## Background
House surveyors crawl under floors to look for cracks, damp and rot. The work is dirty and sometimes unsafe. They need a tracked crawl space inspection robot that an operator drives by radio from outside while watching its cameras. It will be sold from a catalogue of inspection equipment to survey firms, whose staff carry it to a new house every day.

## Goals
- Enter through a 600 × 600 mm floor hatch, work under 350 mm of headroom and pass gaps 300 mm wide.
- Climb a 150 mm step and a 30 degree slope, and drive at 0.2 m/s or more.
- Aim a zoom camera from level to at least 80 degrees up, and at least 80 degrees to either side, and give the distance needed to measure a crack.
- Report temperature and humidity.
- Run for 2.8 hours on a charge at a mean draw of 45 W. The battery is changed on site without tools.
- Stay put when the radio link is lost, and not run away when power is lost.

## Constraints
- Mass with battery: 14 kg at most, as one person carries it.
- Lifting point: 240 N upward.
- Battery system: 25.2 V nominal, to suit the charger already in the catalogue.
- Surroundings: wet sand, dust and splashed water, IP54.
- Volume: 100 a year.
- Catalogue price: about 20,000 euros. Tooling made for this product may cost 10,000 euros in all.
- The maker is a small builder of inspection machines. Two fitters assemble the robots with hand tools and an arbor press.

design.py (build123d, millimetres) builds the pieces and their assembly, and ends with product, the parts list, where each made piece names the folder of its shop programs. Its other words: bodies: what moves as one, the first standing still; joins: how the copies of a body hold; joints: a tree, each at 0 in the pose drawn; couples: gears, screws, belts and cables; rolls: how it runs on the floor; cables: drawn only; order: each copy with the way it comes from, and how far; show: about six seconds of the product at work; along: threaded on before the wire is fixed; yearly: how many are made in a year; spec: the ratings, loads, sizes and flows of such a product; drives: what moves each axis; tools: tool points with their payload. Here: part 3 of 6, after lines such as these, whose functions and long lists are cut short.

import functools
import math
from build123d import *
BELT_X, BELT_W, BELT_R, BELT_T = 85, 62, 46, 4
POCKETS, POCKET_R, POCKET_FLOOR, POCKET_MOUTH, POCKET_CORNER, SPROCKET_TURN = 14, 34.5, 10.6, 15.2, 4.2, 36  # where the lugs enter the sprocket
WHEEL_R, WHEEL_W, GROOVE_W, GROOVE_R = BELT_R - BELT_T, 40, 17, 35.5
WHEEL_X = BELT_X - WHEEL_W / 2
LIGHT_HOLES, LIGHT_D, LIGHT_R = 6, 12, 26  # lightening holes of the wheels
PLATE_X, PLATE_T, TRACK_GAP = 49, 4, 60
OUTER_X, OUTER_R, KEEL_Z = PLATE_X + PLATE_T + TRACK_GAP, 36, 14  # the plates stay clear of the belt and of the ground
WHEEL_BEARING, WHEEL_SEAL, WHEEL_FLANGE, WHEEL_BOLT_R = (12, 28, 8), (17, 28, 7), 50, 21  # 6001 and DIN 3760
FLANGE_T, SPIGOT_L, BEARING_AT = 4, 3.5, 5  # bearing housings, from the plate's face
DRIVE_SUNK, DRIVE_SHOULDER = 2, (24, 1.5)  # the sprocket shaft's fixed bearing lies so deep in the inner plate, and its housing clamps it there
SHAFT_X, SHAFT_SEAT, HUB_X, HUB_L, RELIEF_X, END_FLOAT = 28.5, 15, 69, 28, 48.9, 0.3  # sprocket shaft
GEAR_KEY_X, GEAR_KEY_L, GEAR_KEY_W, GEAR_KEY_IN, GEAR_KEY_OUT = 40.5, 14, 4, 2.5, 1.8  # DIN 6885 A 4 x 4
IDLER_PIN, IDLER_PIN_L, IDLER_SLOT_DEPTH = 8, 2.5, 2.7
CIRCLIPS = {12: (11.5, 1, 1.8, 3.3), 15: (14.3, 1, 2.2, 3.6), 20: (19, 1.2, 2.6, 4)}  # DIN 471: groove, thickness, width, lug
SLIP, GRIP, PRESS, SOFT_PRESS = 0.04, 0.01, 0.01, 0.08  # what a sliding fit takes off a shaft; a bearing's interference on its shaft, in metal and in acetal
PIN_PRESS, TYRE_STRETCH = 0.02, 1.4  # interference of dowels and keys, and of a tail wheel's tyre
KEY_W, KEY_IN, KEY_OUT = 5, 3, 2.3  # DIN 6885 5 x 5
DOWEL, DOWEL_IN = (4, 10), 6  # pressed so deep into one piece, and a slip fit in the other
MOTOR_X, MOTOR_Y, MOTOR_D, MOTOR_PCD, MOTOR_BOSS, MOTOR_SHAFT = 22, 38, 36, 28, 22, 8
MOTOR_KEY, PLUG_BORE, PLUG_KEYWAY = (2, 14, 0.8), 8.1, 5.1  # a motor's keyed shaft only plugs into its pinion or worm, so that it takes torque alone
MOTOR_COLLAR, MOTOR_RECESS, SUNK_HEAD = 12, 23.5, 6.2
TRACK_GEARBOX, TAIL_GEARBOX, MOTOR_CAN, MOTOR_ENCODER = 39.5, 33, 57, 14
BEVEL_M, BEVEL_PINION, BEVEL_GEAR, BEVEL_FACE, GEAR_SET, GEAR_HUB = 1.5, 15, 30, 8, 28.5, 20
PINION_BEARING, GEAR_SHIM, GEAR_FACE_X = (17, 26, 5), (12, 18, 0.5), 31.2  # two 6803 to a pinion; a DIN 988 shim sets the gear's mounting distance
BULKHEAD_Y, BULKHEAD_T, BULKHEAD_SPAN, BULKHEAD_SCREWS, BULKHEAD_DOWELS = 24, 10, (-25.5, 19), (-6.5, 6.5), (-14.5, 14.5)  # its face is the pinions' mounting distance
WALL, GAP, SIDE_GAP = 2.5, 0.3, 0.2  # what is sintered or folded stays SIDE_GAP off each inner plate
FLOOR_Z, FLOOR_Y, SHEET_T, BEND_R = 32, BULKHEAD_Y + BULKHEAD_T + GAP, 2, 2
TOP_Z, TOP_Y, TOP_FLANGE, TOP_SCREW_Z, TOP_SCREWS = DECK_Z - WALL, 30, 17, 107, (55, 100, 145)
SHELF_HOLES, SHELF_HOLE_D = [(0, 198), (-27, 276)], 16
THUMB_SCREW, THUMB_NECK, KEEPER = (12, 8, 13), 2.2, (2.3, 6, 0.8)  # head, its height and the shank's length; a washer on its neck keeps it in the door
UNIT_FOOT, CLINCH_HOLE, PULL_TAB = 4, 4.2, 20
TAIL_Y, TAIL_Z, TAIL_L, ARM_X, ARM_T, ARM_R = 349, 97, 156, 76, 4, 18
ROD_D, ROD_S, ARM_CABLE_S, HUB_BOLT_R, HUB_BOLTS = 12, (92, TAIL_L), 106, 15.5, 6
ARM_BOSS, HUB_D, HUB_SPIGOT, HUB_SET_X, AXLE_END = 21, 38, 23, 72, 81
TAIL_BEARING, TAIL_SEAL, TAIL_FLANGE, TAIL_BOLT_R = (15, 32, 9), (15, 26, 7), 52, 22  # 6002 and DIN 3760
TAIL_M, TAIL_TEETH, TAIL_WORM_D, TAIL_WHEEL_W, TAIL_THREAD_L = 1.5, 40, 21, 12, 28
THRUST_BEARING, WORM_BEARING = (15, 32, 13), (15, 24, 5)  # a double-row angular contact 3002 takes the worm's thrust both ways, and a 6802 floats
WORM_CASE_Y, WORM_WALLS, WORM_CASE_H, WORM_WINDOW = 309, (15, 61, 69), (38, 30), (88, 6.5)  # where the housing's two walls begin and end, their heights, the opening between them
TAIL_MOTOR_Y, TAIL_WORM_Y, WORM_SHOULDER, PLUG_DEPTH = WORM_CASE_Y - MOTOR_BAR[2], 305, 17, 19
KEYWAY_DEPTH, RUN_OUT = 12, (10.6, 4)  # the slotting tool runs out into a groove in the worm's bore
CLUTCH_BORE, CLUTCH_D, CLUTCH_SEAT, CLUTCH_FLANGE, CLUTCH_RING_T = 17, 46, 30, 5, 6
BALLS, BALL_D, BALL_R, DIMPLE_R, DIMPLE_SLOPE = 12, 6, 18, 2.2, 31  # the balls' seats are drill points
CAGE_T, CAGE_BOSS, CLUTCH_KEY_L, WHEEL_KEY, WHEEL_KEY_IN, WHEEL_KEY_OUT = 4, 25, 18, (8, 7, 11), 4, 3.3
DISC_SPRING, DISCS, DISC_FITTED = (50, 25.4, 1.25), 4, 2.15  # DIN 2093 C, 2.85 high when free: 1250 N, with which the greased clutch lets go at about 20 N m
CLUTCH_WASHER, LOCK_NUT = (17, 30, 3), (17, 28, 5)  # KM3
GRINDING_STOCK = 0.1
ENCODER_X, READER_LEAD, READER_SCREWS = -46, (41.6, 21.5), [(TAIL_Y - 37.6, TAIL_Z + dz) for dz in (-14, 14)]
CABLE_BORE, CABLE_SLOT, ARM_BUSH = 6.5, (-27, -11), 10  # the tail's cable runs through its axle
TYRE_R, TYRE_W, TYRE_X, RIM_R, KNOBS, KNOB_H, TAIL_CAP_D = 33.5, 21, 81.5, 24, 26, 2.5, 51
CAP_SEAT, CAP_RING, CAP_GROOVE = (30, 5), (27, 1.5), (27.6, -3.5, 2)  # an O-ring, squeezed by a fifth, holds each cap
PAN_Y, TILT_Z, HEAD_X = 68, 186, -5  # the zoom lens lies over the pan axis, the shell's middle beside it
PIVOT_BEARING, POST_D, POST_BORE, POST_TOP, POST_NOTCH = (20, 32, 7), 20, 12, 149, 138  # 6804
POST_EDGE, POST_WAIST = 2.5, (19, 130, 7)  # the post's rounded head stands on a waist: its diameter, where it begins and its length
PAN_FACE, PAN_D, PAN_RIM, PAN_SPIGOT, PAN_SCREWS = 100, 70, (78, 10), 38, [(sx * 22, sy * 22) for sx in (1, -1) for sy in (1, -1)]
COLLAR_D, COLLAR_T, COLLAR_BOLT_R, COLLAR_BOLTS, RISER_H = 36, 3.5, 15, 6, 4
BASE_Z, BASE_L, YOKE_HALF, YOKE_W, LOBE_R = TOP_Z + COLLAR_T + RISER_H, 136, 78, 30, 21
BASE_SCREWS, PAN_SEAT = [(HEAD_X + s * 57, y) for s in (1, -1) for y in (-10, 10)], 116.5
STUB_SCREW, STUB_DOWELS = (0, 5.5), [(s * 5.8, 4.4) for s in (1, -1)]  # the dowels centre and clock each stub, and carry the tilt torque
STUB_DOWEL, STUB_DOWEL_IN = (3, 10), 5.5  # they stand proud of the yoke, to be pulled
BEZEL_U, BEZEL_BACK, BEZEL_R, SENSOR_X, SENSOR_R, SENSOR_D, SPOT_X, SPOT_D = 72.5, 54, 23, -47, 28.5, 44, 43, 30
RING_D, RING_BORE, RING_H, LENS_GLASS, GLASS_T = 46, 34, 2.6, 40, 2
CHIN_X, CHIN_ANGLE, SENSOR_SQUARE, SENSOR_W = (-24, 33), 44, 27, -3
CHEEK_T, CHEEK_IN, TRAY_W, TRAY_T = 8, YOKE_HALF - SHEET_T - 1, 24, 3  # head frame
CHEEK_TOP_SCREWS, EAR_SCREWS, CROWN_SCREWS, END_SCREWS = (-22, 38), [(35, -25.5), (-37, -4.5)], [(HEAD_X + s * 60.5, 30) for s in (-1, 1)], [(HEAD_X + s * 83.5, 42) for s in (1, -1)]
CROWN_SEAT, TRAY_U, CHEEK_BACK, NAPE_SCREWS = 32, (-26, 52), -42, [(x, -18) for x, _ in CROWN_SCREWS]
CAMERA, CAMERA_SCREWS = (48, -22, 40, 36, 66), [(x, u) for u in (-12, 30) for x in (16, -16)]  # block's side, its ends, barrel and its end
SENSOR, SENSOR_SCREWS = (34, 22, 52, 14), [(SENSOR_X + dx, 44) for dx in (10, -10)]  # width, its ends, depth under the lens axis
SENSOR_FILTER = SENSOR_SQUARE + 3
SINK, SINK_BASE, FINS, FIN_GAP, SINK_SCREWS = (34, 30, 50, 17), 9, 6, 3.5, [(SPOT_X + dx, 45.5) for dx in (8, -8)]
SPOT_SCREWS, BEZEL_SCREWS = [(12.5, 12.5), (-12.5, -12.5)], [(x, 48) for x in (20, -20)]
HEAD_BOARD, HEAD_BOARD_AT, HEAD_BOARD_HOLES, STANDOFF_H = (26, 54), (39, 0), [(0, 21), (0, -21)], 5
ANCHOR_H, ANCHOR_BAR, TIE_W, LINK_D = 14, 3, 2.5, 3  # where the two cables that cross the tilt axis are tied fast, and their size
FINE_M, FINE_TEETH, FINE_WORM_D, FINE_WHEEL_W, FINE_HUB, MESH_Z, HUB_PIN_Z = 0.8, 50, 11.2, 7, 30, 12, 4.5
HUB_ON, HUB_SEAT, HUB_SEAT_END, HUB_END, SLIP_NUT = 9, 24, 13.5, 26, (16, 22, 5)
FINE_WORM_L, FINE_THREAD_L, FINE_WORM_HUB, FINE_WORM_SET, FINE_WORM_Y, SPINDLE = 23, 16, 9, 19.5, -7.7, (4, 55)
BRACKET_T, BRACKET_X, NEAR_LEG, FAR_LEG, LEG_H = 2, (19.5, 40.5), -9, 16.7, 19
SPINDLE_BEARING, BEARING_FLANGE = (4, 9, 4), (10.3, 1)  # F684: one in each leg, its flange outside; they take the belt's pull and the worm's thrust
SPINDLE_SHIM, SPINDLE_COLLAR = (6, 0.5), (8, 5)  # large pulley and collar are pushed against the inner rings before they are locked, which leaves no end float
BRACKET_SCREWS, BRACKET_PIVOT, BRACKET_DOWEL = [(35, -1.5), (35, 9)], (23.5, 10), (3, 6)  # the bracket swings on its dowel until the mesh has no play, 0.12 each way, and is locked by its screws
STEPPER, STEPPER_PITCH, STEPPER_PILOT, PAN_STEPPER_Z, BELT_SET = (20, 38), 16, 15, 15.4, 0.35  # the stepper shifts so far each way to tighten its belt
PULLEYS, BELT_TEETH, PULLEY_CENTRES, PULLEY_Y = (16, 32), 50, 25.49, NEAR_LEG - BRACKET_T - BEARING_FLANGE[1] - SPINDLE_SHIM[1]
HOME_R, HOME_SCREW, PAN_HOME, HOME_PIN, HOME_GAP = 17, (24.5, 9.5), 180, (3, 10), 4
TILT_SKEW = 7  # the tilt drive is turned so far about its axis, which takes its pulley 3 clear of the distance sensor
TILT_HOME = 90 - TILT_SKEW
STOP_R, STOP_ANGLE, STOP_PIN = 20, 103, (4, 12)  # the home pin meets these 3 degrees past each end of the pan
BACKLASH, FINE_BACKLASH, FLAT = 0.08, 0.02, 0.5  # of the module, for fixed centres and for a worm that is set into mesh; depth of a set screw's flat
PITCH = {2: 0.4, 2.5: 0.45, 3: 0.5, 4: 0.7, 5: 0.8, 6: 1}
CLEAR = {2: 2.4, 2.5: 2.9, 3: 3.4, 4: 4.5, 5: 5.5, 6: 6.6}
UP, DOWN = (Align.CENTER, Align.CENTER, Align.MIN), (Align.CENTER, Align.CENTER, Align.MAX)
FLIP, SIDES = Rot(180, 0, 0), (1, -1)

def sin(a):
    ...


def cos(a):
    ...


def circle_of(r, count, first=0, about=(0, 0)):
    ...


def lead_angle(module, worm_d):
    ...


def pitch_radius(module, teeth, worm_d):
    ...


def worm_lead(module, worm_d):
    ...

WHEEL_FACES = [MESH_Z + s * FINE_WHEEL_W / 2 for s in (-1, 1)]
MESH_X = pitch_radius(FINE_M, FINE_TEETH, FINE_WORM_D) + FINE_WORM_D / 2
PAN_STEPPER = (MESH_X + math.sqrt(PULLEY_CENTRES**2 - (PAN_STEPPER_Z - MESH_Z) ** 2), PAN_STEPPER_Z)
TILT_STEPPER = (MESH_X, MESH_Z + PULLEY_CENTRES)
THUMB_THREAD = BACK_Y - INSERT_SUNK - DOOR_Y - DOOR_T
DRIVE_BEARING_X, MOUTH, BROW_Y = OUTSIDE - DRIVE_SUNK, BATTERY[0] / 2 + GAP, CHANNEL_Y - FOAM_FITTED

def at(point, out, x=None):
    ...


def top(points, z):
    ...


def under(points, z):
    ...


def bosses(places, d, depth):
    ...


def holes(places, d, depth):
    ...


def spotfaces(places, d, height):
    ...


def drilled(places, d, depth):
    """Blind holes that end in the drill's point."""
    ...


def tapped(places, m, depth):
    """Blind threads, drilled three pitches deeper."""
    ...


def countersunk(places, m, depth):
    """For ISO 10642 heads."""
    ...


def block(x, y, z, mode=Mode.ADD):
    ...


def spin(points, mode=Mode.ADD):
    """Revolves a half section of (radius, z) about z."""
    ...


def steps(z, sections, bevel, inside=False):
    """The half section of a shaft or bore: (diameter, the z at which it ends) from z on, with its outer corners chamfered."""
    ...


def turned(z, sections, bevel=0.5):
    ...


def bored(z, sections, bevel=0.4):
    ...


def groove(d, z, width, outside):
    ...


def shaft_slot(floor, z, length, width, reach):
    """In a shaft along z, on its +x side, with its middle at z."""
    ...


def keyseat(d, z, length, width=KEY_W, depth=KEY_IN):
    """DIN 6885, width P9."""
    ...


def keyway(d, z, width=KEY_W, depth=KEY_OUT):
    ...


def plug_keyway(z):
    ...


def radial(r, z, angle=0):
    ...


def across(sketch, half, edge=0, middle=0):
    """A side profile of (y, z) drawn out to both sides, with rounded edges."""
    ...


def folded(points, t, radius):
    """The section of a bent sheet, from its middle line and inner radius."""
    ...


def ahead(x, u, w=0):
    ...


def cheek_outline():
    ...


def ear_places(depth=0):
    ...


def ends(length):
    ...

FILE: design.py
def lug_pocket():
    mouth = POCKET_MOUTH + (POCKET_MOUTH - POCKET_FLOOR) / (WHEEL_R - POCKET_R)
    with BuildSketch() as pocket:
        Polygon((POCKET_R, -POCKET_FLOOR / 2), (WHEEL_R + 1, -mouth / 2), (WHEEL_R + 1, mouth / 2), (POCKET_R, POCKET_FLOOR / 2), align=None)
        fillet(pocket.vertices().group_by(Axis.X)[0], POCKET_CORNER)
    return pocket.sketch


def track_wheel():
    with BuildPart() as wheel:
        turned(WHEEL_X, [(2 * WHEEL_R, WHEEL_X + WHEEL_W)])
        holes(top(circle_of(LIGHT_R, LIGHT_HOLES, 30), WHEEL_X + WHEEL_W), LIGHT_D, WHEEL_W)
    return wheel.part

def make_sprocket():
    end, recess = WHEEL_X + WHEEL_W, WHEEL_BEARING[1] + 8
    with BuildPart() as sprocket:
        add(track_wheel())
        bored(WHEEL_X, [(recess, HUB_X), (SHAFT_SEAT, HUB_X + HUB_L), (recess, end)])
        keyway(SHAFT_SEAT, (HUB_X, HUB_X + HUB_L))
        with BuildSketch(Plane.XY.offset(end)):
            with PolarLocations(0, POCKETS, 180 / POCKETS):
                add(lug_pocket())
        extrude(amount=BELT_X - GROOVE_W / 2 - end, mode=Mode.SUBTRACT)
    return sprocket.part


def make_idler():
    _, outer, width = WHEEL_BEARING
    with BuildPart() as idler:
        add(track_wheel())
        groove(2 * GROOVE_R, BELT_X - GROOVE_W / 2, GROOVE_W, 2 * WHEEL_R)
        bored(WHEEL_X, [(outer - SOFT_PRESS, WHEEL_X + width), (outer - 5, WHEEL_X + WHEEL_W - width), (outer - SOFT_PRESS, WHEEL_X + WHEEL_W)])
    return idler.part


def circlip_groove(d, z):
    groove(CIRCLIPS[d][0], z, CIRCLIPS[d][1] + 0.1, d)


def flat(d, z, length, angle=0):
    """For a set screw."""
    with Locations(radial(d / 2 - FLAT, z, angle)):
        Box(length, d, 2, align=UP, mode=Mode.SUBTRACT)


def make_sprocket_shaft():
    (bore, _, width), outer = WHEEL_BEARING, OUTER_X - BEARING_AT
    with BuildPart() as shaft:
        turned(SHAFT_X, [(bore - 2 * GRIP, RELIEF_X + 0.5), (bore + GRIP, DRIVE_BEARING_X + width), (WHEEL_SEAL[0], HUB_X), (SHAFT_SEAT - SLIP, outer - width - END_FLOAT), (bore, outer)])  # the outer bearing slides off with its plate
        for d, z in ((bore, GEAR_FACE_X - CIRCLIPS[bore][1] - 0.1), (bore, RELIEF_X), (SHAFT_SEAT, HUB_X + HUB_L)):
            circlip_groove(d, z)
        keyseat(SHAFT_SEAT, HUB_X + HUB_L / 2, 20)
        keyseat(bore, GEAR_KEY_X, GEAR_KEY_L, GEAR_KEY_W, GEAR_KEY_IN)
    return shaft.part


def make_idler_axle():
    bore, face = WHEEL_BEARING[0], PLATE_X + PLATE_T
    with BuildPart() as axle:
        turned(face - IDLER_PIN_L, [(IDLER_PIN - 0.1, face), (bore, OUTER_X)])
        circlip_groove(bore, WHEEL_X - CIRCLIPS[bore][1] - 0.1)
        circlip_groove(bore, WHEEL_X + WHEEL_W)
        tapped([Pos(0, 0, OUTER_X)], 5, 9)
    return axle.part


def housing(bearing, mouth, flange, bolt_r):
    """A flanged bearing housing with a spigot; mouth: the bores ahead of the bearing; z = 0 is the plate's face."""
    _, outer, width = bearing
    with BuildPart() as body:
        turned(-SPIGOT_L, [(outer - SLIP, 0), (flange, FLANGE_T), (2 * bolt_r - 8, BEARING_AT + width)])
        bored(-SPIGOT_L, [*mouth, (outer - PRESS, BEARING_AT + width)])
        holes(top(circle_of(bolt_r, 3), FLANGE_T), CLEAR[4], FLANGE_T)
    return body.part


SEAL_AT = WHEEL_BEARING[2] - DRIVE_SUNK + DRIVE_SHOULDER[1]


def make_drive_housing():  # it slides over the bearing, which centres it; the seal lies outboard
    (_, outer, width), end = WHEEL_BEARING, SEAL_AT + WHEEL_SEAL[2]
    with BuildPart() as body:
        turned(0, [(WHEEL_FLANGE, FLANGE_T), (2 * WHEEL_BOLT_R - 8, end)])
        bored(0, [(outer, width - DRIVE_SUNK), (DRIVE_SHOULDER[0], SEAL_AT), (WHEEL_SEAL[1], end)])
        holes(top(circle_of(WHEEL_BOLT_R, 3), FLANGE_T), CLEAR[4], FLANGE_T)
    return body.part


def make_wheel_housing():
    return housing(WHEEL_BEARING, [(WHEEL_BEARING[1] - 5, BEARING_AT)], WHEEL_FLANGE, WHEEL_BOLT_R)


def make_tail_housing():
    return housing(TAIL_BEARING, [(TAIL_SEAL[1], TAIL_SEAL[2] - SPIGOT_L), (TAIL_SEAL[1] - 2, BEARING_AT)], TAIL_FLANGE, TAIL_BOLT_R)


# ================================================================ worm gearing, right-handed, single start, 20 degrees; worms, bevel gears and the clutch run in a stiff, adhesive gear grease
def flank(module, pitch_r, helix=0, backlash=BACKLASH):
    """(radius, half the tooth's angle) of an involute at its root, pitch circle and tip."""
    pressure = math.atan(math.tan(math.radians(20)) / cos(helix))
    half = (math.pi * module / cos(helix) / 2 - backlash * module) / 2 / pitch_r + math.tan(pressure) - pressure
    rolls = [(r, math.acos(min(1, pitch_r * math.cos(pressure) / r))) for r in (pitch_r - 1.25 * module, pitch_r, pitch_r + module)]
    return [(r, math.degrees(half - math.tan(roll) + roll)) for r, roll in rolls]


def tooth_outline(rise, back):
    """A tooth or a gap that is symmetric about x, from three points of one flank."""
    fall = [(x, -y) for x, y in rise[::-1]]
    with BuildSketch() as tooth:
        with BuildLine():
            ThreePointArc(*rise)
            Line(rise[2], fall[0])
            ThreePointArc(*fall)
            Polyline(fall[2], back, rise[0])
        make_face()
    return tooth.sketch


def helical_teeth(module, teeth, worm_d, z, width, blank):
    """A toothed disc about z, with a tooth on +x in its middle plane; or its blank."""
    helix, r = lead_angle(module, worm_d), pitch_radius(module, teeth, worm_d)
    if blank:
        return bosses([Pos(0, 0, z + width / 2)], 2 * (r + module), width)
    twist, rise = math.degrees(width / 2 * math.tan(math.radians(helix)) / r), [(q * cos(a), -q * sin(a)) for q, a in flank(module, r, helix, FINE_BACKLASH)]
    with BuildSketch() as section:
        Circle(r - 1.25 * module)
        with PolarLocations(0, teeth):
            add(tooth_outline(rise, (r - 2 * module, 0)))
    add(Solid.extrude_linear_with_rotation(Pos(0, 0, z - width / 2) * Rot(0, 0, -twist) * section.face(), (0, 0, z), (0, 0, width), 2 * twist))


def worm_groove(module, worm_d, backlash):
    """The groove's width at the root and at the tip."""
    middle, slope = worm_lead(module, worm_d) / 2 + backlash * module, 2 * math.tan(math.radians(20))
    return middle - 1.25 * module * slope, middle + module * slope


def worm_thread(module, worm_d, backlash, z, start, end):
    """Cuts the groove, which passes +x at z."""
    lead, (narrow, wide), root, tip = worm_lead(module, worm_d), worm_groove(module, worm_d, backlash), worm_d / 2 - 1.25 * module, worm_d / 2 + module
    wide += 0.2 * (wide - narrow) / (tip - root)
    with BuildPart() as turn:
        with BuildSketch(Plane.XZ) as section:
            Polygon((root, -narrow / 2), (tip + 0.2, -wide / 2), (tip + 0.2, wide / 2), (root, narrow / 2), align=None)
        sweep(section.sketch, Edge.make_helix(lead, lead, worm_d / 2), is_frenet=True)
    for k in range(math.floor((start - z) / lead - 0.5), math.ceil((end - z) / lead + 0.5)):
        add(Pos(0, 0, z + k * lead) * turn.part, mode=Mode.SUBTRACT)


def make_fine_worm(blank=False):
    with BuildPart() as worm:
        turned(0, [(FINE_WORM_D + 2 * FINE_M, FINE_THREAD_L), (FINE_WORM_HUB, FINE_WORM_L)], 0.3)
        if not blank:
            worm_thread(FINE_M, FINE_WORM_D, FINE_BACKLASH, -FINE_WORM_Y, 0, FINE_THREAD_L)
        bored(0, [(SPINDLE[0], FINE_WORM_L)], 0.3)
        holes([radial(FINE_WORM_HUB / 2, FINE_WORM_SET)], 3, FINE_WORM_HUB / 2)
    return worm.part


def make_fine_worm_wheel(blank=False):
    with BuildPart() as wheel:
        helical_teeth(FINE_M, FINE_TEETH, FINE_WORM_D, MESH_Z, FINE_WHEEL_W, blank)
        bored(WHEEL_FACES[0], [(HUB_SEAT, WHEEL_FACES[1])])
    return wheel.part


def make_slip_hub():  # a disc spring clamps the wheel to its flange, so that a hand or a knock turns the head without harm to the teeth
    with BuildPart() as hub:
        turned(0, [(POST_D + 3.5, 0.5), (FINE_HUB, WHEEL_FACES[0]), (HUB_SEAT - SLIP, HUB_SEAT_END), (SLIP_NUT[0], HUB_END)], 0.3)
        bored(0, [(POST_D, HUB_ON + 0.5), (POST_BORE, HUB_END)], 0.6)
        holes([radial(FINE_HUB / 2, HUB_PIN_Z)], HOME_PIN[0] - PIN_PRESS, FINE_HUB / 2)
        holes([radial(FINE_HUB / 2, HUB_PIN_Z, -90)], 5, FINE_HUB / 2)
    return hub.part


def make_cable_liner():  # clips over the cables and snaps into the pan hub, in which they twist; z = 0 is the hub's end
    r, bore, catch = POST_BORE / 2 - 0.15, POST_BORE / 2 - 1.3, HUB_ON + 0.5 - HUB_END
    with BuildPart() as liner:
        spin([(bore, catch - 2), (r - 0.2, catch - 2), (r + 0.55, catch), (r, catch), (r, 0), (r + 2, 0), (r + 2, 1.5), (bore + 1, 1.5), (bore, 0.5)])
        block((-LINK_D / 2, LINK_D / 2), (0, POST_BORE), (catch - 2, 1.5), Mode.SUBTRACT)
    return liner.part


TAIL_THREAD = [TAIL_Y - TAIL_WORM_Y + s * TAIL_THREAD_L / 2 for s in (-1, 1)]
WORM_JOURNALS = [(0, WORM_CASE_Y - TAIL_WORM_Y + THRUST_BEARING[2]), [WORM_CASE_Y - TAIL_WORM_Y + WORM_WALLS[1] + z for z in (0, WORM_BEARING[2] + 1)]]


def make_tail_worm(blank=False):
    (start, end), journal = TAIL_THREAD, WORM_BEARING[0] + GRIP + 2 * GRINDING_STOCK * blank
    with BuildPart() as worm:
        turned(0, [(journal, WORM_JOURNALS[0][1]), (WORM_SHOULDER, start), (TAIL_WORM_D + 2 * TAIL_M, end), (WORM_SHOULDER, WORM_JOURNALS[1][0]), (journal, WORM_JOURNALS[1][1])])
        circlip_groove(THRUST_BEARING[0], WORM_CASE_Y - TAIL_WORM_Y - CIRCLIPS[THRUST_BEARING[0]][1] - 0.1)
        drilled([Pos(0, 0, 0) * FLIP], PLUG_BORE, PLUG_DEPTH)
        spotfaces([Pos(0, 0, KEYWAY_DEPTH)], *RUN_OUT)
        if not blank:
            worm_thread(TAIL_M, TAIL_WORM_D, BACKLASH, TAIL_Y - TAIL_WORM_Y, start, end)
            plug_keyway((0, KEYWAY_DEPTH))
    return worm.part


# ================================================================ tail drive: z is the distance to the left of the robot's middle
# Overload clutch: the worm wheel's hub turns freely on the axle. Balls in a cage that is keyed to the axle lie in the hub's dimples,
# and disc springs press a plain ring on to them; on overload only the balls and that ring lift, and nothing slides on a key.
CLUTCH_X = TAIL_WHEEL_W / 2 + CLUTCH_FLANGE
DIMPLE_DEPTH = DIMPLE_R * math.tan(math.radians(DIMPLE_SLOPE))
BALL_X, BALL_SEATS = CLUTCH_X - DIMPLE_DEPTH + BALL_D / 2 / cos(DIMPLE_SLOPE), circle_of(BALL_R, BALLS, 15)
RING_X = BALL_X + BALL_D / 2
WASHER_X = RING_X + CLUTCH_RING_T + DISCS * DISC_FITTED
NUT_X, CAGE_SPAN, CLUTCH_KEY_X = WASHER_X + CLUTCH_WASHER[2], (CLUTCH_X + GAP, WASHER_X - GAP), (CLUTCH_X + WASHER_X) / 2
TAIL_HUB_X, CLUTCH_THREAD = PLATE_X + PLATE_T + BEARING_AT + TAIL_BEARING[2], (NUT_X - 2, 45.5)
HUB_KEY_L = AXLE_END - TAIL_HUB_X


def hobbed_gap(h, top_r):
    """The gap that a hob of the worm's form leaves in the wheel, h from its middle plane."""
    r, lead = pitch_radius(TAIL_M, TAIL_TEETH, TAIL_WORM_D), worm_lead(TAIL_M, TAIL_WORM_D)
    hob = []  # points of its section: their distance from the wheel's axis, the middle of its thread and half its thickness
    for k in range(51):
        rise = TAIL_M * (1.25 - 0.05 * k)
        reach = math.sqrt((TAIL_WORM_D / 2 + rise) ** 2 - h**2)
        hob.append((r + TAIL_WORM_D / 2 - reach, lead * math.atan2(h, reach) / (2 * math.pi), lead / 4 - rise * math.tan(math.radians(20))))

    def edge(q, way):
        rolls = [(x, middle + way * half, s * math.sqrt(q**2 - x**2)) for x, middle, half in hob if x < q for s in SIDES]
        angle = way * max(way * (math.atan2(y, x) - (y - along) / r) for x, along, y in rolls)
        return q * math.cos(angle), q * math.sin(angle)

    radii = [hob[0][0] + f * (max(top_r, hob[0][0] + TAIL_M) - hob[0][0]) for f in (0.01, 0.2, 0.45, 0.72, 1)]
    left, right = ([edge(q, way) for q in radii] for way in SIDES)
    with BuildSketch(Plane.XY.offset(h)) as gap:
        with BuildLine():
            Spline(*right)
            Line(right[-1], left[-1])
            Spline(*left[::-1])
            Line(left[0], right[0])
        make_face()
    return gap.sketch


def make_tail_worm_wheel():  # throated, so that the worm bears on lines across its teeth
    r, half = pitch_radius(TAIL_M, TAIL_TEETH, TAIL_WORM_D), TAIL_WHEEL_W / 2
    gap = loft([hobbed_gap(f * (half + 0.2), r + 1.7 * TAIL_M) for f in (-1, -0.5, 0, 0.5, 1)])
    with BuildPart() as wheel:
        Cylinder(r + 1.5 * TAIL_M, TAIL_WHEEL_W)
        Torus(r + TAIL_WORM_D / 2, TAIL_WORM_D / 2 - TAIL_M, mode=Mode.SUBTRACT)
        with PolarLocations(0, TAIL_TEETH, 180 / TAIL_TEETH):
            add(gap, mode=Mode.SUBTRACT)
        bored(-half, [(CLUTCH_SEAT, half)])
        keyway(CLUTCH_SEAT, (-half, half), WHEEL_KEY[0], WHEEL_KEY_OUT)
    return wheel.part


def make_clutch_hub(blank=False):
    half, stock, (width, _, length) = TAIL_WHEEL_W / 2, 2 * GRINDING_STOCK * blank, WHEEL_KEY
    with BuildPart() as hub:
        turned(-half, [(CLUTCH_SEAT + PIN_PRESS + stock, half), (CLUTCH_D, CLUTCH_X)])
        bored(-half, [(CLUTCH_BORE - stock, CLUTCH_X)])
        if not blank:
            keyseat(CLUTCH_SEAT, -half, 2 * length, width, WHEEL_KEY_IN)
            with Locations(*top(BALL_SEATS, CLUTCH_X)):
                Cone(0, DIMPLE_R, DIMPLE_DEPTH, align=DOWN, mode=Mode.SUBTRACT)
    return hub.part


def make_ball_cage():
    start, end = CAGE_SPAN
    with BuildPart() as cage:
        turned(start, [(CLUTCH_D, start + CAGE_T), (CAGE_BOSS, end)], 0.3)
        bored(start, [(CLUTCH_BORE, end)])
        keyway(CLUTCH_BORE, CAGE_SPAN)
        holes(top(BALL_SEATS, start + CAGE_T), BALL_D + 0.1, CAGE_T)
    return cage.part


def make_clutch_ring(blank=False):
    start, end = RING_X - GRINDING_STOCK * blank, RING_X + CLUTCH_RING_T
    with BuildPart() as ring:
        turned(start, [(CLUTCH_D, end)], 0.2)
        bored(start, [(CAGE_BOSS + 0.2, end)], 0.2)
    return ring.part


def make_tail_axle():
    end, journal, face = AXLE_END, TAIL_BEARING[0], -TAIL_WHEEL_W / 2
    with BuildPart() as axle:
        turned(-end, [(journal, ENCODER_X + 18), (17, face - 4), (24, face), (CLUTCH_BORE - SLIP, CLUTCH_THREAD[1]), (journal, end)])
        drilled([Pos(0, 0, -end) * FLIP], CABLE_BORE, end + CABLE_SLOT[1])
        spin([(0, -end), (CABLE_BORE / 2 + 0.5, -end), (0, CABLE_BORE / 2 + 0.5 - end)], Mode.SUBTRACT)
        shaft_slot(0, sum(CABLE_SLOT) / 2, CABLE_SLOT[1] - CABLE_SLOT[0], 6, 10)
        keyseat(CLUTCH_BORE, CLUTCH_KEY_X, CLUTCH_KEY_L)
        for s in SIDES:  # open to the ends, for square-ended keys
            keyseat(journal, s * end, 2 * HUB_KEY_L + KEY_W)
    return axle.part


def make_tail_hub():  # its spigot centres the arm, and lengthens the keyway
    with BuildPart() as hub:
        turned(TAIL_HUB_X, [(20, TAIL_HUB_X + 0.5), (HUB_D, ARM_X), (HUB_SPIGOT - SLIP, AXLE_END)], 0.3)
        bored(TAIL_HUB_X, [(TAIL_BEARING[0], AXLE_END)])
        keyway(TAIL_BEARING[0], (TAIL_HUB_X, AXLE_END))
        holes(top(circle_of(HUB_BOLT_R, HUB_BOLTS, 30), ARM_X), 3, ARM_X - TAIL_HUB_X)
        holes([radial(HUB_D / 2, HUB_SET_X)], 4, HUB_D / 2 - TAIL_BEARING[0] / 2)
    return hub.part


def make_tail_rod():
    with BuildPart() as rod:
        turned(0, [(ROD_D, 2 * ARM_X)])
        tapped(ends(2 * ARM_X), 6, 10)
    return rod.part


def make_tail_wheel():
    start, end = ARM_X + ARM_T + GAP, TYRE_X + TYRE_W
    with BuildPart() as wheel:
        turned(start, [(2 * RIM_R + 5, TYRE_X), (2 * RIM_R + TYRE_STRETCH, end)], 0.4)
        bored(start, [(8.1, ARM_X + ARM_T + 16 - GAP), (16, end - CAP_SEAT[1]), (CAP_SEAT[0], end)])
    return wheel.part


# ================================================================ pan and tilt
def worm_bracket(stepper):
    near_y, far_y, (x, z), half = NEAR_LEG - BRACKET_T / 2, FAR_LEG + BRACKET_T / 2, stepper, STEPPER[0] / 2 + 0.4
    section = folded([(near_y, z + half), (near_y, BRACKET_T / 2), (far_y, BRACKET_T / 2), (far_y, LEG_H)], BRACKET_T, BRACKET_T)
    with BuildPart() as bracket:
        extrude(Plane.YZ.offset(BRACKET_X[0]) * section, amount=BRACKET_X[1] - BRACKET_X[0], dir=(1, 0, 0))
        block((min(x - half - 1, BRACKET_X[1] - 1), x + half + 1), (NEAR_LEG - BRACKET_T, NEAR_LEG), (z - half, z + half))
        holes(spindle_seats(), SPINDLE_BEARING[1] - PRESS, BRACKET_T)
        holes([stepper_place(stepper) * Pos(0, 0, BRACKET_T)], STEPPER_PILOT + 1, BRACKET_T)
        holes(stepper_screw_places(stepper), 2 + 2 * BELT_SET, BRACKET_T)
        holes(top(BRACKET_SCREWS, BRACKET_T), CLEAR[3], BRACKET_T)
        holes(top([BRACKET_PIVOT], BRACKET_T), BRACKET_DOWEL[0] + PIN_PRESS, BRACKET_T)
    return bracket.part


def stepper_place(stepper):
    return ahead(stepper[0], -NEAR_LEG, stepper[1])


def stepper_screw_places(stepper):
    return [stepper_place(stepper) * p for p in top(circle_of(STEPPER_PITCH / 2 / cos(45), 4, 45), BRACKET_T)]


def spindle_seats():
    """On the outer faces of the near and the far leg."""
    return [at((MESH_X, y + s * BRACKET_T, MESH_Z), (0, s, 0)) for y, s in ((NEAR_LEG, -1), (FAR_LEG, 1))]


def make_pan_bracket():
    return worm_bracket(PAN_STEPPER)


def make_tilt_bracket():
    return worm_bracket(TILT_STEPPER)


def home_screw_place(angle, z=0):
    return Rot(0, 0, angle) * Pos(*HOME_SCREW, z)


def stop_pin_places(z):
    return [Rot(0, 0, PAN_HOME + s * STOP_ANGLE) * Pos(STOP_R, 0, z) for s in SIDES]


def make_pan_housing():  # z runs down from the face that carries the worm drive
    _, outer, width = PIVOT_BEARING
    seat, end = PAN_FACE - TOP_Z + SHEET_T, PAN_FACE - PAN_SEAT
    with BuildPart() as body:
        turned(end, [(PAN_SPIGOT - 0.2, seat), (PAN_D, -PAN_RIM[1]), (PAN_RIM[0], 0)], 0.4)
        bored(end, [(outer - PRESS, end + width), (outer - 3, -width), (outer - PRESS, 0)])
        tapped(under(PAN_SCREWS, seat), 3, 7.5)
        tapped(top(BRACKET_SCREWS, 0) + [home_screw_place(PAN_HOME)], 3, 6)
        drilled(top([BRACKET_PIVOT], 0), BRACKET_DOWEL[0] - PIN_PRESS, BRACKET_DOWEL[1] - BRACKET_T + 1)
        drilled(stop_pin_places(0), STOP_PIN[0] - PIN_PRESS, STOP_PIN[1] / 2 + 1)
    return body.part


def make_pan_shaft():
    end = PAN_FACE - HUB_ON
    with BuildPart() as shaft:
        bosses([Pos(0, 0, POST_TOP)], POST_D, POST_TOP - TOP_Z)
        fillet(shaft.edges().group_by(Axis.Z)[-1], POST_EDGE)
        groove(*POST_WAIST, POST_D)
        turned(end, [(POST_D, PAN_SEAT), (POST_D + 3.5, TOP_Z), (COLLAR_D, TOP_Z + COLLAR_T)])
        bored(end, [(POST_BORE, POST_TOP)], 0.8)
        holes(top(circle_of(COLLAR_BOLT_R, COLLAR_BOLTS), TOP_Z + COLLAR_T), 3, COLLAR_T)
        shaft_slot(0, POST_TOP, 2 * (POST_TOP - POST_NOTCH), 8, POST_D)  # the cables leave here
        flat(POST_D, PAN_FACE - HUB_PIN_Z, 6)
    return shaft.part


def base_outline(length):
    with BuildSketch() as outline:
        with Locations((HEAD_X, 0)):
            Rectangle(length, YOKE_W)
        Circle(LOBE_R)
        fillet([v for v in outline.vertices() if abs(v.X) < LOBE_R and abs(v.Y) > 1], 25)
    return outline.sketch


def make_base_plate():
    with BuildPart() as plate:
        extrude(base_outline(BASE_L), amount=SHEET_T)
        fillet([e for e in plate.edges().filter_by(Axis.Z) if abs(e.center().X - HEAD_X) > BASE_L / 2 - 1], 3)
        holes([Pos(0, 0, SHEET_T)], POST_D + 0.2, SHEET_T)
        holes(top(circle_of(COLLAR_BOLT_R, COLLAR_BOLTS), SHEET_T), CLEAR[3], SHEET_T)
        holes(top(BASE_SCREWS, SHEET_T), 2, SHEET_T)
    return plate.part


def stub_place(s):
    """On the inner face of the yoke's arm, z toward the head."""
    return at((HEAD_X + s * (YOKE_HALF - SHEET_T), 0, TILT_Z), (-s, 0, 0), (0, -s, 0))


def on_yoke_arms(points):
    return [stub_place(s) * p for s in SIDES for p in under(points, -SHEET_T)]


def make_yoke():
    x, z = YOKE_HALF - SHEET_T / 2, BASE_Z + 1.5 * SHEET_T
    section = folded([(HEAD_X - x, TILT_Z), (HEAD_X - x, z), (HEAD_X + x, z), (HEAD_X + x, TILT_Z)], SHEET_T, BEND_R)
    with BuildPart() as yoke:
        extrude(Plane.XZ * section, amount=YOKE_W / 2, both=True)
        extrude(Plane.XY.offset(z - SHEET_T / 2) * base_outline(BASE_L), amount=SHEET_T)
        bosses([stub_place(s) for s in SIDES], YOKE_W, SHEET_T)
        holes(on_yoke_arms([STUB_SCREW]), CLEAR[4], SHEET_T)
        holes(on_yoke_arms(STUB_DOWELS), STUB_DOWEL[0] + PIN_PRESS, SHEET_T)
        holes([Pos(0, 0, z + SHEET_T / 2)], POST_D + 0.2, SHEET_T)
        countersunk(top(circle_of(COLLAR_BOLT_R, COLLAR_BOLTS), z + SHEET_T / 2), 3, SHEET_T)
        holes(top(BASE_SCREWS, z + SHEET_T / 2), CLEAR[2], SHEET_T)
    return yoke.part


STUB_FACE = YOKE_HALF - SHEET_T - CHEEK_IN + CHEEK_T  # where a cheek's inner face lies on its stub
TILT_DRIVE = at((HEAD_X - CHEEK_IN + CHEEK_T, 0, 0), (1, 0, 0), (0, 0, -1)) * Rot(0, 0, TILT_SKEW)


def make_tilt_stub():
    with BuildPart() as stub:
        turned(0, [(POST_D + 3.5, STUB_FACE - PIVOT_BEARING[2]), (POST_D, STUB_FACE + HUB_ON)], 0.4)
        circlip_groove(POST_D, STUB_FACE)
        tapped(under([STUB_SCREW], 0), 4, 9.5)
        drilled(under(STUB_DOWELS, 0), STUB_DOWEL[0] - PIN_PRESS, STUB_DOWEL_IN + 1)
        flat(POST_D, STUB_FACE + HUB_PIN_Z, 6, -90)
    return stub.part


def cheek_top_screws(sides):
    return [(HEAD_X + s * (CHEEK_IN - CHEEK_T / 2), -u) for s in sides for u in CHEEK_TOP_SCREWS]


def cheek(s):
    inner = at((HEAD_X + s * (CHEEK_IN - CHEEK_T), 0, 0), (-s, 0, 0))
    with BuildPart() as seat:
        spin(steps(-CHEEK_T, [(PIVOT_BEARING[1] - 3, -PIVOT_BEARING[2]), (PIVOT_BEARING[1] - PRESS, 0)], 0.3, True))
    with BuildPart() as plate:
        add(across(cheek_outline(), CHEEK_T / 2, middle=HEAD_X + s * (CHEEK_IN - CHEEK_T / 2)))
        add(inner * seat.part, mode=Mode.SUBTRACT)
        countersunk(ear_places()[1 - s : 3 - s], 3, CHEEK_T)
        tapped(top(cheek_top_screws([s]), TRAY_W), 3, 6.5)
        if s < 0:
            holes([TILT_DRIVE * p for p in top(BRACKET_SCREWS, 0) + [home_screw_place(TILT_HOME)]], 3, CHEEK_T)
            holes([TILT_DRIVE * p for p in top([BRACKET_PIVOT], 0)], BRACKET_DOWEL[0] - PIN_PRESS, CHEEK_T)
    return plate.part


def make_left_cheek():
    return cheek(1)


def make_right_cheek():
    return cheek(-1)


def on_tray(points, z=TRAY_W + TRAY_T):
    return top([(x, -u) for x, u in points], z)


STANDOFFS = [(HEAD_BOARD_AT[0] + x, HEAD_BOARD_AT[1] + y) for x, y in HEAD_BOARD_HOLES]
OPTICS_SCREWS = CAMERA_SCREWS + SENSOR_SCREWS + SINK_SCREWS + BEZEL_SCREWS


def make_camera_tray():
    with BuildPart() as tray:
        with BuildSketch(Plane.XY.offset(TRAY_W)):
            with Locations((HEAD_X, -sum(TRAY_U) / 2)):
                Rectangle(2 * CHEEK_IN, TRAY_U[1] - TRAY_U[0])
        extrude(amount=TRAY_T)
        countersunk(on_tray(OPTICS_SCREWS) + top(cheek_top_screws(SIDES), TRAY_W + TRAY_T), 3, TRAY_T)
        holes(on_tray(CROWN_SCREWS + NAPE_SCREWS), 3, TRAY_T)
        holes(on_tray(STANDOFFS), CLINCH_HOLE, TRAY_T)
    return tray.part


def spot_screw_places(u):
    return [ahead(SPOT_X + x, u, w) for x, w in SPOT_SCREWS]


def fin_gaps():
    pitch = (SINK[0] + FIN_GAP) / FINS
    return [SPOT_X + (k - (FINS - 2) / 2) * pitch for k in range(FINS - 1)]


def make_heat_sink():
    width, rear, front, depth = SINK
    with BuildPart() as sink:
        block((SPOT_X - width / 2, SPOT_X + width / 2), (-rear, -front), (-depth, TRAY_W))
        for x in fin_gaps():
            block((x - FIN_GAP / 2, x + FIN_GAP / 2), (-rear, SINK_BASE - front), (-depth, TRAY_W), Mode.SUBTRACT)
        tapped(on_tray(SINK_SCREWS, TRAY_W), 3, 6)
        tapped(spot_screw_places(front), 2, 4.5)
    return sink.part


# ================================================================ bought parts
HEX_KEY = {2: 1.5, 3: 2.5, 4: 3, 5: 4, 6: 5}


def hexagon(across_flats, z0, z1, mode=Mode.ADD):
    with BuildSketch(Plane.XY.offset(z0)) as outline:
        RegularPolygon(across_flats / 2, 6, major_radius=False)
    extrude(outline.sketch, amount=z1 - z0, mode=mode)

@functools.cache
def screw(name):
    """ISO 4762, 7380, 7045, 10642 and 4026 by name; the face that bears lies on z = 0."""
    standard, size = name.split(" M")
    m, length = (float(v) for v in size.split("x"))
    r, tip = m / 2, 0.6 * PITCH[m]
    shank = [(0, -length), (r - tip, -length), (r, tip - length)]
    with BuildPart() as part:
        if standard == "ISO4762":
            head = {2: 3.8, 3: 5.5, 4: 7, 5: 8.5}[m] / 2
            spin(shank + [(r, 0), (head, 0), (head, 0.9 * m), (head - 0.1 * m, m), (0, m)])
            hexagon(HEX_KEY[m], 0.45 * m, m, Mode.SUBTRACT)
        elif standard == "ISO10642":
            spin(shank + [(r, -0.62 * m), (1.12 * m, 0), (0, 0)])
            hexagon(0.64 * m, -0.5 * m, 0, Mode.SUBTRACT)
        elif standard == "ISO4026":
            spin(shank + [(r, 0), (0, 0)])
            hexagon(r, -0.4 * length, 0, Mode.SUBTRACT)
        else:
            head, high, rim = ({6: 10.5}.get(m, 1.9 * m) / 2, 0.55 * m, 0.08 * m) if standard == "ISO7380" else ({2: 2, 3: 2.8, 4: 4}[m], {4: 3.1}.get(m, 0.8 * m), 0.35 * m)
            with BuildSketch(Plane.XZ):
                with BuildLine():
                    Polyline((0.42 * m, high), (0, high), *shank, (r, 0), (head, 0), (head, rim))
                    RadiusArc((head, rim), (0.42 * m, high), -0.9 * m)
                make_face()
            revolve(axis=Axis.Z)
            if standard == "ISO7380":
                hexagon(0.64 * m, 0.2 * m, high, Mode.SUBTRACT)
            else:
                for x, y in ((0.5 * m, 0.12 * m), (0.12 * m, 0.5 * m)):
                    block((-x, x), (-y, y), (0.3 * m, high), Mode.SUBTRACT)
    return part.part


def sleeve(bore, outside, z0, z1):
    with BuildPart() as part:
        spin([(bore / 2, z0), (outside / 2, z0), (outside / 2, z1), (bore / 2, z1)])
    return part.part


def flanged(bore, body, z0, flange, z1):
    """A sleeve from z0 to 0, and its flange from 0 to z1."""
    with BuildPart() as part:
        spin([(bore / 2, z0), (body / 2, z0), (body / 2, 0), (flange / 2, 0), (flange / 2, z1), (bore / 2, z1)])
    return part.part


def nut(m, across_flats, height):
    with BuildPart() as part:
        hexagon(across_flats, 0, height)
        holes([Pos(0, 0, height)], m, height)
    return part.part


def dowel(d, length):
    with BuildPart() as pin:
        turned(0, [(d, length)], 0.075 * d)
    return pin.part


def make_pull_dowel():
    with BuildPart() as pin:
        add(dowel(*DOWEL))
        drilled([Pos(0, 0, DOWEL[1])], 2.5, 4)
    return pin.part


def make_lock_nut():
    bore, outer, width = LOCK_NUT
    with BuildPart() as part:
        turned(0, [(outer, width)])
        holes([Pos(0, 0, width)], bore, width)
        with PolarLocations(outer / 2, 4):
            Box(4, 4, width, align=UP, mode=Mode.SUBTRACT)
    return part.part


def inner_ring(bearing):
    bore, outer, width = bearing
    a, b = bore / 2, (bore + 0.32 * (outer - bore)) / 2
    with BuildPart() as ring:
        spin([(a, 0.3), (a + 0.3, 0), (b, 0), (b, width), (a + 0.3, width), (a, width - 0.3)])
    return ring.part


def outer_ring(bearing):
    """With its balls and two rubber seals."""
    bore, outer, width = bearing
    a, b, c = (bore + 0.32 * (outer - bore)) / 2 + 0.1, (outer - 0.25 * (outer - bore)) / 2, outer / 2
    with BuildPart() as ring:
        spin([(a, 0.3), (b, 0.3), (b, 0), (c - 0.3, 0), (c, 0.3), (c, width - 0.3), (c - 0.3, width), (b, width), (b, width - 0.3), (a, width - 0.3)])
    return ring.part


def make_flanged_outer_ring():
    (_, outer, width), (flange, t) = SPINDLE_BEARING, BEARING_FLANGE
    with BuildPart() as ring:
        add(outer_ring(SPINDLE_BEARING))
        add(sleeve(outer - 1, flange, width - t, width))
    return ring.part


def make_spindle_collar():
    outer, width = SPINDLE_COLLAR
    with BuildPart() as collar:
        turned(0, [(outer, width)], 0.3)
        holes([Pos(0, 0, width)], SPINDLE[0], width)
        holes([radial(outer / 2, width / 2)], 2.5, outer / 2)
    return collar.part


def shaft_seal(size):
    r, outer, w = size[0] / 2, size[1] / 2, size[2]
    with BuildPart() as seal:
        spin([(outer, 0), (outer, w), (outer - 1.4, w), (outer - 1.4, 2), (r + 2.2, 2), (r + 2.5, w - 0.4), (r + 1.6, w - 0.4), (r, 0.72 * w), (r + 1.4, 2), (r + 1.5, 0)])
    return seal.part


def circlip(d):
    inner, t, width, lug = CIRCLIPS[d][0] / 2, *CIRCLIPS[d][1:]
    with BuildPart() as ring:
        with BuildSketch():
            with Locations((0, 0.2 * width)):
                Circle(inner + 0.8 * width)
            with Locations((0, -0.6 * inner)):
                Rectangle(3 * lug, inner + lug, align=(Align.CENTER, Align.MAX))
            Circle(inner + lug, mode=Mode.INTERSECT)
            Circle(inner, mode=Mode.SUBTRACT)
            Rectangle(lug, 3 * inner, align=(Align.CENTER, Align.MAX), mode=Mode.SUBTRACT)
            with Locations(*[(s * lug, -math.sqrt((inner + lug / 2) ** 2 - lug**2)) for s in SIDES]):
                Circle(0.85, mode=Mode.SUBTRACT)
        extrude(amount=t)
    return ring.part


def parallel_key(length, width=KEY_W):
    with BuildPart() as key:
        with BuildSketch():
            SlotOverall(length, width)
        extrude(amount=width)
    return key.part


def make_hub_key():
    with BuildPart() as key:
        Box(HUB_KEY_L, KEY_W, KEY_W, align=UP)
    return key.part


def make_wheel_key():
    """Square at the origin, round at its other end."""
    width, height, length = WHEEL_KEY
    with BuildPart() as key:
        with BuildSketch():
            SlotOverall(2 * length, width)
            split(bisect_by=Plane.YZ)
        extrude(amount=height)
    return key.part


def disc_spring(size, fitted):
    outer, inner, t = size[0] / 2, size[1] / 2, size[2]
    with BuildPart() as disc:
        spin([(outer, 0), (outer, t), (inner, fitted), (inner, fitted - t)])
    return disc.part


def make_shoulder_screw():
    with BuildPart() as part:
        turned(-11, [(6, -2.6), (4.6, 0), (8, 16), (13, 21.5)], 0.3)
        hexagon(4, 18.2, 21.5, Mode.SUBTRACT)
    return part.part


def make_thumb_screw():
    head, high, length = THUMB_SCREW
    with BuildPart() as part:
        turned(-length, [(3, THUMB_THREAD), (THUMB_NECK, 0), (head, high)], 0.3)
        with PolarLocations(head / 2, 34):
            Box(0.6, 0.6, high, rotation=(0, 0, 45), align=UP, mode=Mode.SUBTRACT)
    return part.part


def o_ring(size):
    with BuildPart() as ring:
        Torus(sum(size) / 2, size[1] / 2)
    return ring.part


def twin_seal(size, leads):
    with BuildPart() as seal:
        turned(0, [size], 0.6)
        holes(top(leads, size[1]), LINK_D, size[1])
    return seal.part


def make_grommet():
    with BuildPart() as part:
        bosses([Pos(0, 0, 2), Pos(0, 0, -SHEET_T)], SHELF_HOLE_D + 5, 2)
        fillet(part.edges().filter_by(GeomType.CIRCLE), 0.8)
        bosses([Pos(0, 0, 0)], SHELF_HOLE_D, SHEET_T)
        bored(-SHEET_T - 2, [(12, 2)])
    return part.part


def make_arm_bush():
    r, catch = ARM_BUSH / 2 - 0.1, -ARM_T - 0.2
    with BuildPart() as bush:
        spin([(4, catch - 2), (r - 0.2, catch - 2), (r + 0.5, catch), (r, catch), (r, 0), (r + 0.9, 0), (r + 0.9, 0.8), (4, 0.8)])
        with PolarLocations(r, 4):
            Box(3, 1.5, 2 - catch, align=DOWN, mode=Mode.SUBTRACT)
    return bush.part


def cable_tie(length, width):
    """Drawn tight round a bundle of this section, its tail cut off."""
    with BuildPart() as tie:
        with BuildSketch():
            RectangleRounded(width + 2, length + 2, width / 2 + 0.9)
            RectangleRounded(width, length, width / 2 - 0.1, mode=Mode.SUBTRACT)
        extrude(amount=TIE_W)
        block((width / 2 + 0.3, width / 2 + 3.9), (-2.5, 2.5), (0, 4.7))
    return tie.part


def gear_motor(gearbox, encoder):
    end = -gearbox - MOTOR_CAN
    with BuildPart() as motor:
        turned(end, [(MOTOR_D - 0.2, -gearbox), (MOTOR_D, 0), (MOTOR_BOSS, 2.5)], 0.4)
        groove(MOTOR_D - 0.8, -8, 0.5, MOTOR_D)
        holes(top(circle_of(MOTOR_PCD / 2, 4, 45), 0), 3, 7)
        holes([Pos(0, 0, 2.5)], MOTOR_SHAFT + 0.2, 9.5)
        holes([Pos(0, 0, -3.9)], MOTOR_COLLAR + 0.2, 3.1)
        if encoder:
            bosses([Pos(0, 0, end)], 0.9 * MOTOR_D, encoder)
            block((-7.5, 7.5), (-9.7, -4.7), (end - encoder - 4.5, end - encoder))  # six-way plug
        else:
            bosses([Pos(0, 0, end)], 11.5, 2)
            for s in SIDES:
                block((s * 11.6, s * 12.1), (-1.6, 1.6), (end - 6, end))
    return motor.part


def make_gear_motor_shaft():
    """With its key, and the collar by which the gearbox holds it."""
    width, length, proud = MOTOR_KEY
    with BuildPart() as shaft:
        turned(-7, [(MOTOR_COLLAR, -4), (MOTOR_SHAFT, 20)], 0.4)
        with Locations(radial(MOTOR_SHAFT / 2 + proud - width, 18 - length / 2)):
            add(parallel_key(length, width))
    return shaft.part


def bevel_gear(teeth, mate, back, hub_d, bore, first_gap, shoulder=None):
    """Straight teeth; the pitch cone's apex is the origin, and z points to the hub."""
    angle, cone = math.degrees(math.atan(teeth / mate)), BEVEL_M * math.hypot(teeth, mate) / 2
    toe, back_cone = 1 - BEVEL_FACE / cone, BEVEL_M * teeth / 2 / cos(angle)
    tip, root = ((cone * sin(angle) + up * cos(angle), cone * cos(angle) - up * sin(angle)) for up in (BEVEL_M, -1.7 * BEVEL_M))
    half_pitch = math.degrees(math.pi * BEVEL_M / 2 / back_cone)
    fall = [(q * cos(half_pitch - a) - back_cone, q * sin(half_pitch - a)) for q, a in flank(BEVEL_M, back_cone)][::-1]
    heel = Plane((cone * sin(angle), 0, cone * cos(angle)), (cos(angle), 0, -sin(angle)), (sin(angle), 0, cos(angle))) * tooth_outline(fall, (3 * BEVEL_M, 0))
    gap = loft([scale(heel, f, about=(0, 0, 0)) for f in (toe - 0.1, 1.1)], ruled=True)
    with BuildPart() as gear:
        spin([(0, toe * root[1]), (toe * root[0], toe * root[1]), (toe * tip[0], toe * tip[1]), tip, root, (hub_d / 2, root[1]), (hub_d / 2, back - 0.4), (hub_d / 2 - 0.4, back), (0, back)])
        if shoulder:
            bosses([Pos(0, 0, shoulder)], hub_d + 2, 1)
        with PolarLocations(0, teeth, first_gap):
            add(gap, mode=Mode.SUBTRACT)
        holes([Pos(0, 0, back)], bore, back)
    return gear.part


def make_bevel_pinion():
    back = BULKHEAD_Y + BULKHEAD_T
    plain = bevel_gear(BEVEL_PINION, BEVEL_GEAR, back, PINION_BEARING[0] + GRIP, PLUG_BORE, 0, BULKHEAD_Y)
    with BuildPart() as pinion:
        add(plain)
        plug_keyway((0, back))
    return pinion.part


def make_bevel_gear():
    plain = bevel_gear(BEVEL_GEAR, BEVEL_PINION, GEAR_SET, GEAR_HUB, WHEEL_BEARING[0] + 2 * GRIP, 180 / BEVEL_GEAR)
    with BuildPart() as gear:
        add(plain)
        keyway(WHEEL_BEARING[0], (0, GEAR_SET), GEAR_KEY_W, GEAR_KEY_OUT)
    return gear.part


def make_encoder_ring():
    with BuildPart() as ring:
        turned(0, [(40.7, 10), (27, 18)], 0.3)
        holes([Pos(0, 0, 18)], TAIL_BEARING[0], 18)
        holes([radial(13.5, 14, a) for a in (0, 90)], 4, 10)
    return ring.part


def make_encoder_reader():
    seats = top([(TAIL_Y - y, z - TAIL_Z) for y, z in READER_SCREWS], 6.8)
    with BuildPart() as reader:
        block((20.6, 45.6), (-17.5, 17.5), (0, 10))
        fillet(reader.edges().filter_by(Axis.Z), 1.5)
        bosses([at((*READER_LEAD, 5), (0, 1, 0))], 6, 4)
        spotfaces(seats, 5.8, 4)
        holes(seats, CLEAR[3], 6.8)
    return reader.part


def make_stepper():
    width, length = STEPPER
    with BuildPart() as motor:
        Box(width, width, length, align=DOWN)
        chamfer(motor.edges().filter_by(Axis.Z), 2)
        Cylinder(STEPPER_PILOT / 2, 1.5, align=UP)
        holes(top(circle_of(STEPPER_PITCH / 2 / cos(45), 4, 45), 0), 2, 2.5)
        holes([Pos(0, 0, 1.5)], 4.2, 5.5)
    return motor.part


def pulley_radius(teeth):
    return teeth / math.pi  # GT2: 2 mm a tooth


def pulley(teeth):
    """With a groove on +x; the belt's middle lies at z = 10.5."""
    r = pulley_radius(teeth) - 0.25
    with BuildPart() as wheel:
        turned(0, [(13, 6), (2 * r + 3.4, 7), (2 * r, 14), (2 * r + 3.4, 15)], 0)
        with BuildSketch(Plane.XY.offset(7)):
            with PolarLocations(r, teeth):
                SlotOverall(1.6, 1.4)
        extrude(amount=7, mode=Mode.SUBTRACT)
        holes([Pos(0, 0, 15)], SPINDLE[0], 15)
        holes([radial(6.5, 3)], 3, 6.5)
    return wheel.part


def belt_point(s, out=0):
    """s along the timing belt, clockwise from where it leaves the small pulley at the origin for the large one on +x; and the angle of its normal."""
    small, large = (pulley_radius(n) for n in PULLEYS)
    lean = math.degrees(math.asin((large - small) / PULLEY_CENTRES))
    run, wrap = PULLEY_CENTRES * cos(lean), large * math.radians(180 + 2 * lean)
    if s < run:
        x, r, a, along = 0, small, 90 + lean, s
    elif s < run + wrap:
        x, r, a, along = PULLEY_CENTRES, large, 90 + lean - math.degrees((s - run) / large), 0
    elif s < 2 * run + wrap:
        x, r, a, along = PULLEY_CENTRES, large, -90 - lean, s - run - wrap
    else:
        x, r, a, along = 0, small, -90 - lean - math.degrees((s - 2 * run - wrap) / small), 0
    return (x + (r + out) * cos(a) + along * sin(a), (r + out) * sin(a) - along * cos(a)), a


def make_timing_belt():
    inside = [belt_point(2 * k + 1 + u, out)[0] for k in range(BELT_TEETH) for u, out in ((-0.62, -0.22), (-0.3, -0.9), (0.3, -0.9), (0.62, -0.22))]
    small, large = (pulley_radius(n) + 0.4 for n in PULLEYS)
    (a, b), (c, d) = belt_point(0, 0.4)[0], belt_point(math.sqrt(PULLEY_CENTRES**2 - (large - small) ** 2), 0.4)[0]
    with BuildPart() as belt:
        with BuildSketch():
            with BuildLine():
                Line((a, b), (c, d))
                ThreePointArc((c, d), (PULLEY_CENTRES + large, 0), (c, -d))
                Line((c, -d), (a, -b))
                ThreePointArc((a, -b), (-small, 0), (a, b))
            make_face()
            Polygon(*inside[::-1], align=None, mode=Mode.SUBTRACT)
        extrude(amount=3, both=True)
    return belt.part


def make_home_switch():
    """The hub's pin passes through its slot."""
    with BuildPart() as switch:
        block((HOME_R, 28), (-3, 3), (0, 8.2))
        block((HOME_R, 22), (-3, 3), (HUB_PIN_Z - HOME_GAP / 2, HUB_PIN_Z + HOME_GAP / 2), Mode.SUBTRACT)
        block((21, 28), (0, HOME_SCREW[1] + 3.5), (0, 2))
        holes([home_screw_place(0, 2)], 3.2, 2)
    return switch.part


def make_zoom_camera():
    width, rear, front, barrel, end = CAMERA
    with BuildPart() as camera:
        block((-width / 2, width / 2), (-rear, -front), (-width / 2, width / 2))
        fillet(camera.edges().filter_by(Axis.Y), 3)
        bosses([ahead(0, end)], barrel, end - front)
        for k in range(4):  # baffle rings
            holes([ahead(0, end)], barrel - 3 - 2 * k, 1.5 * (k + 1))
        holes(on_tray(CAMERA_SCREWS, TRAY_W), 3, 6)
    return camera.part


def window(d):
    with BuildPart() as glass:
        turned(0, [(d, GLASS_T)], 0.2)
    return glass.part


def lens(d, rise):
    with BuildPart() as glass:
        with BuildSketch(Plane.XZ):
            with BuildLine():
                Polyline((0, 1 + rise), (0, 0), (d / 2, 0), (d / 2, 1))
                TangentArc((0, 1 + rise), (d / 2, 1), tangent=(1, 0))
            make_face()
        revolve(axis=Axis.Z)
    return glass.part


def make_distance_sensor():
    width, rear, front, depth = SENSOR
    with BuildPart() as sensor:
        block((SENSOR_X - width / 2, SENSOR_X + width / 2), (-rear, -front), (-depth, TRAY_W))
        chamfer(sensor.edges().filter_by(Axis.Y), 1)
        with Locations(ahead(SENSOR_X, front, SENSOR_W)):
            Box(SENSOR_FILTER, SENSOR_FILTER, 8, align=DOWN)
        holes(on_tray(SENSOR_SCREWS, TRAY_W), 3, 6)
    return sensor.part
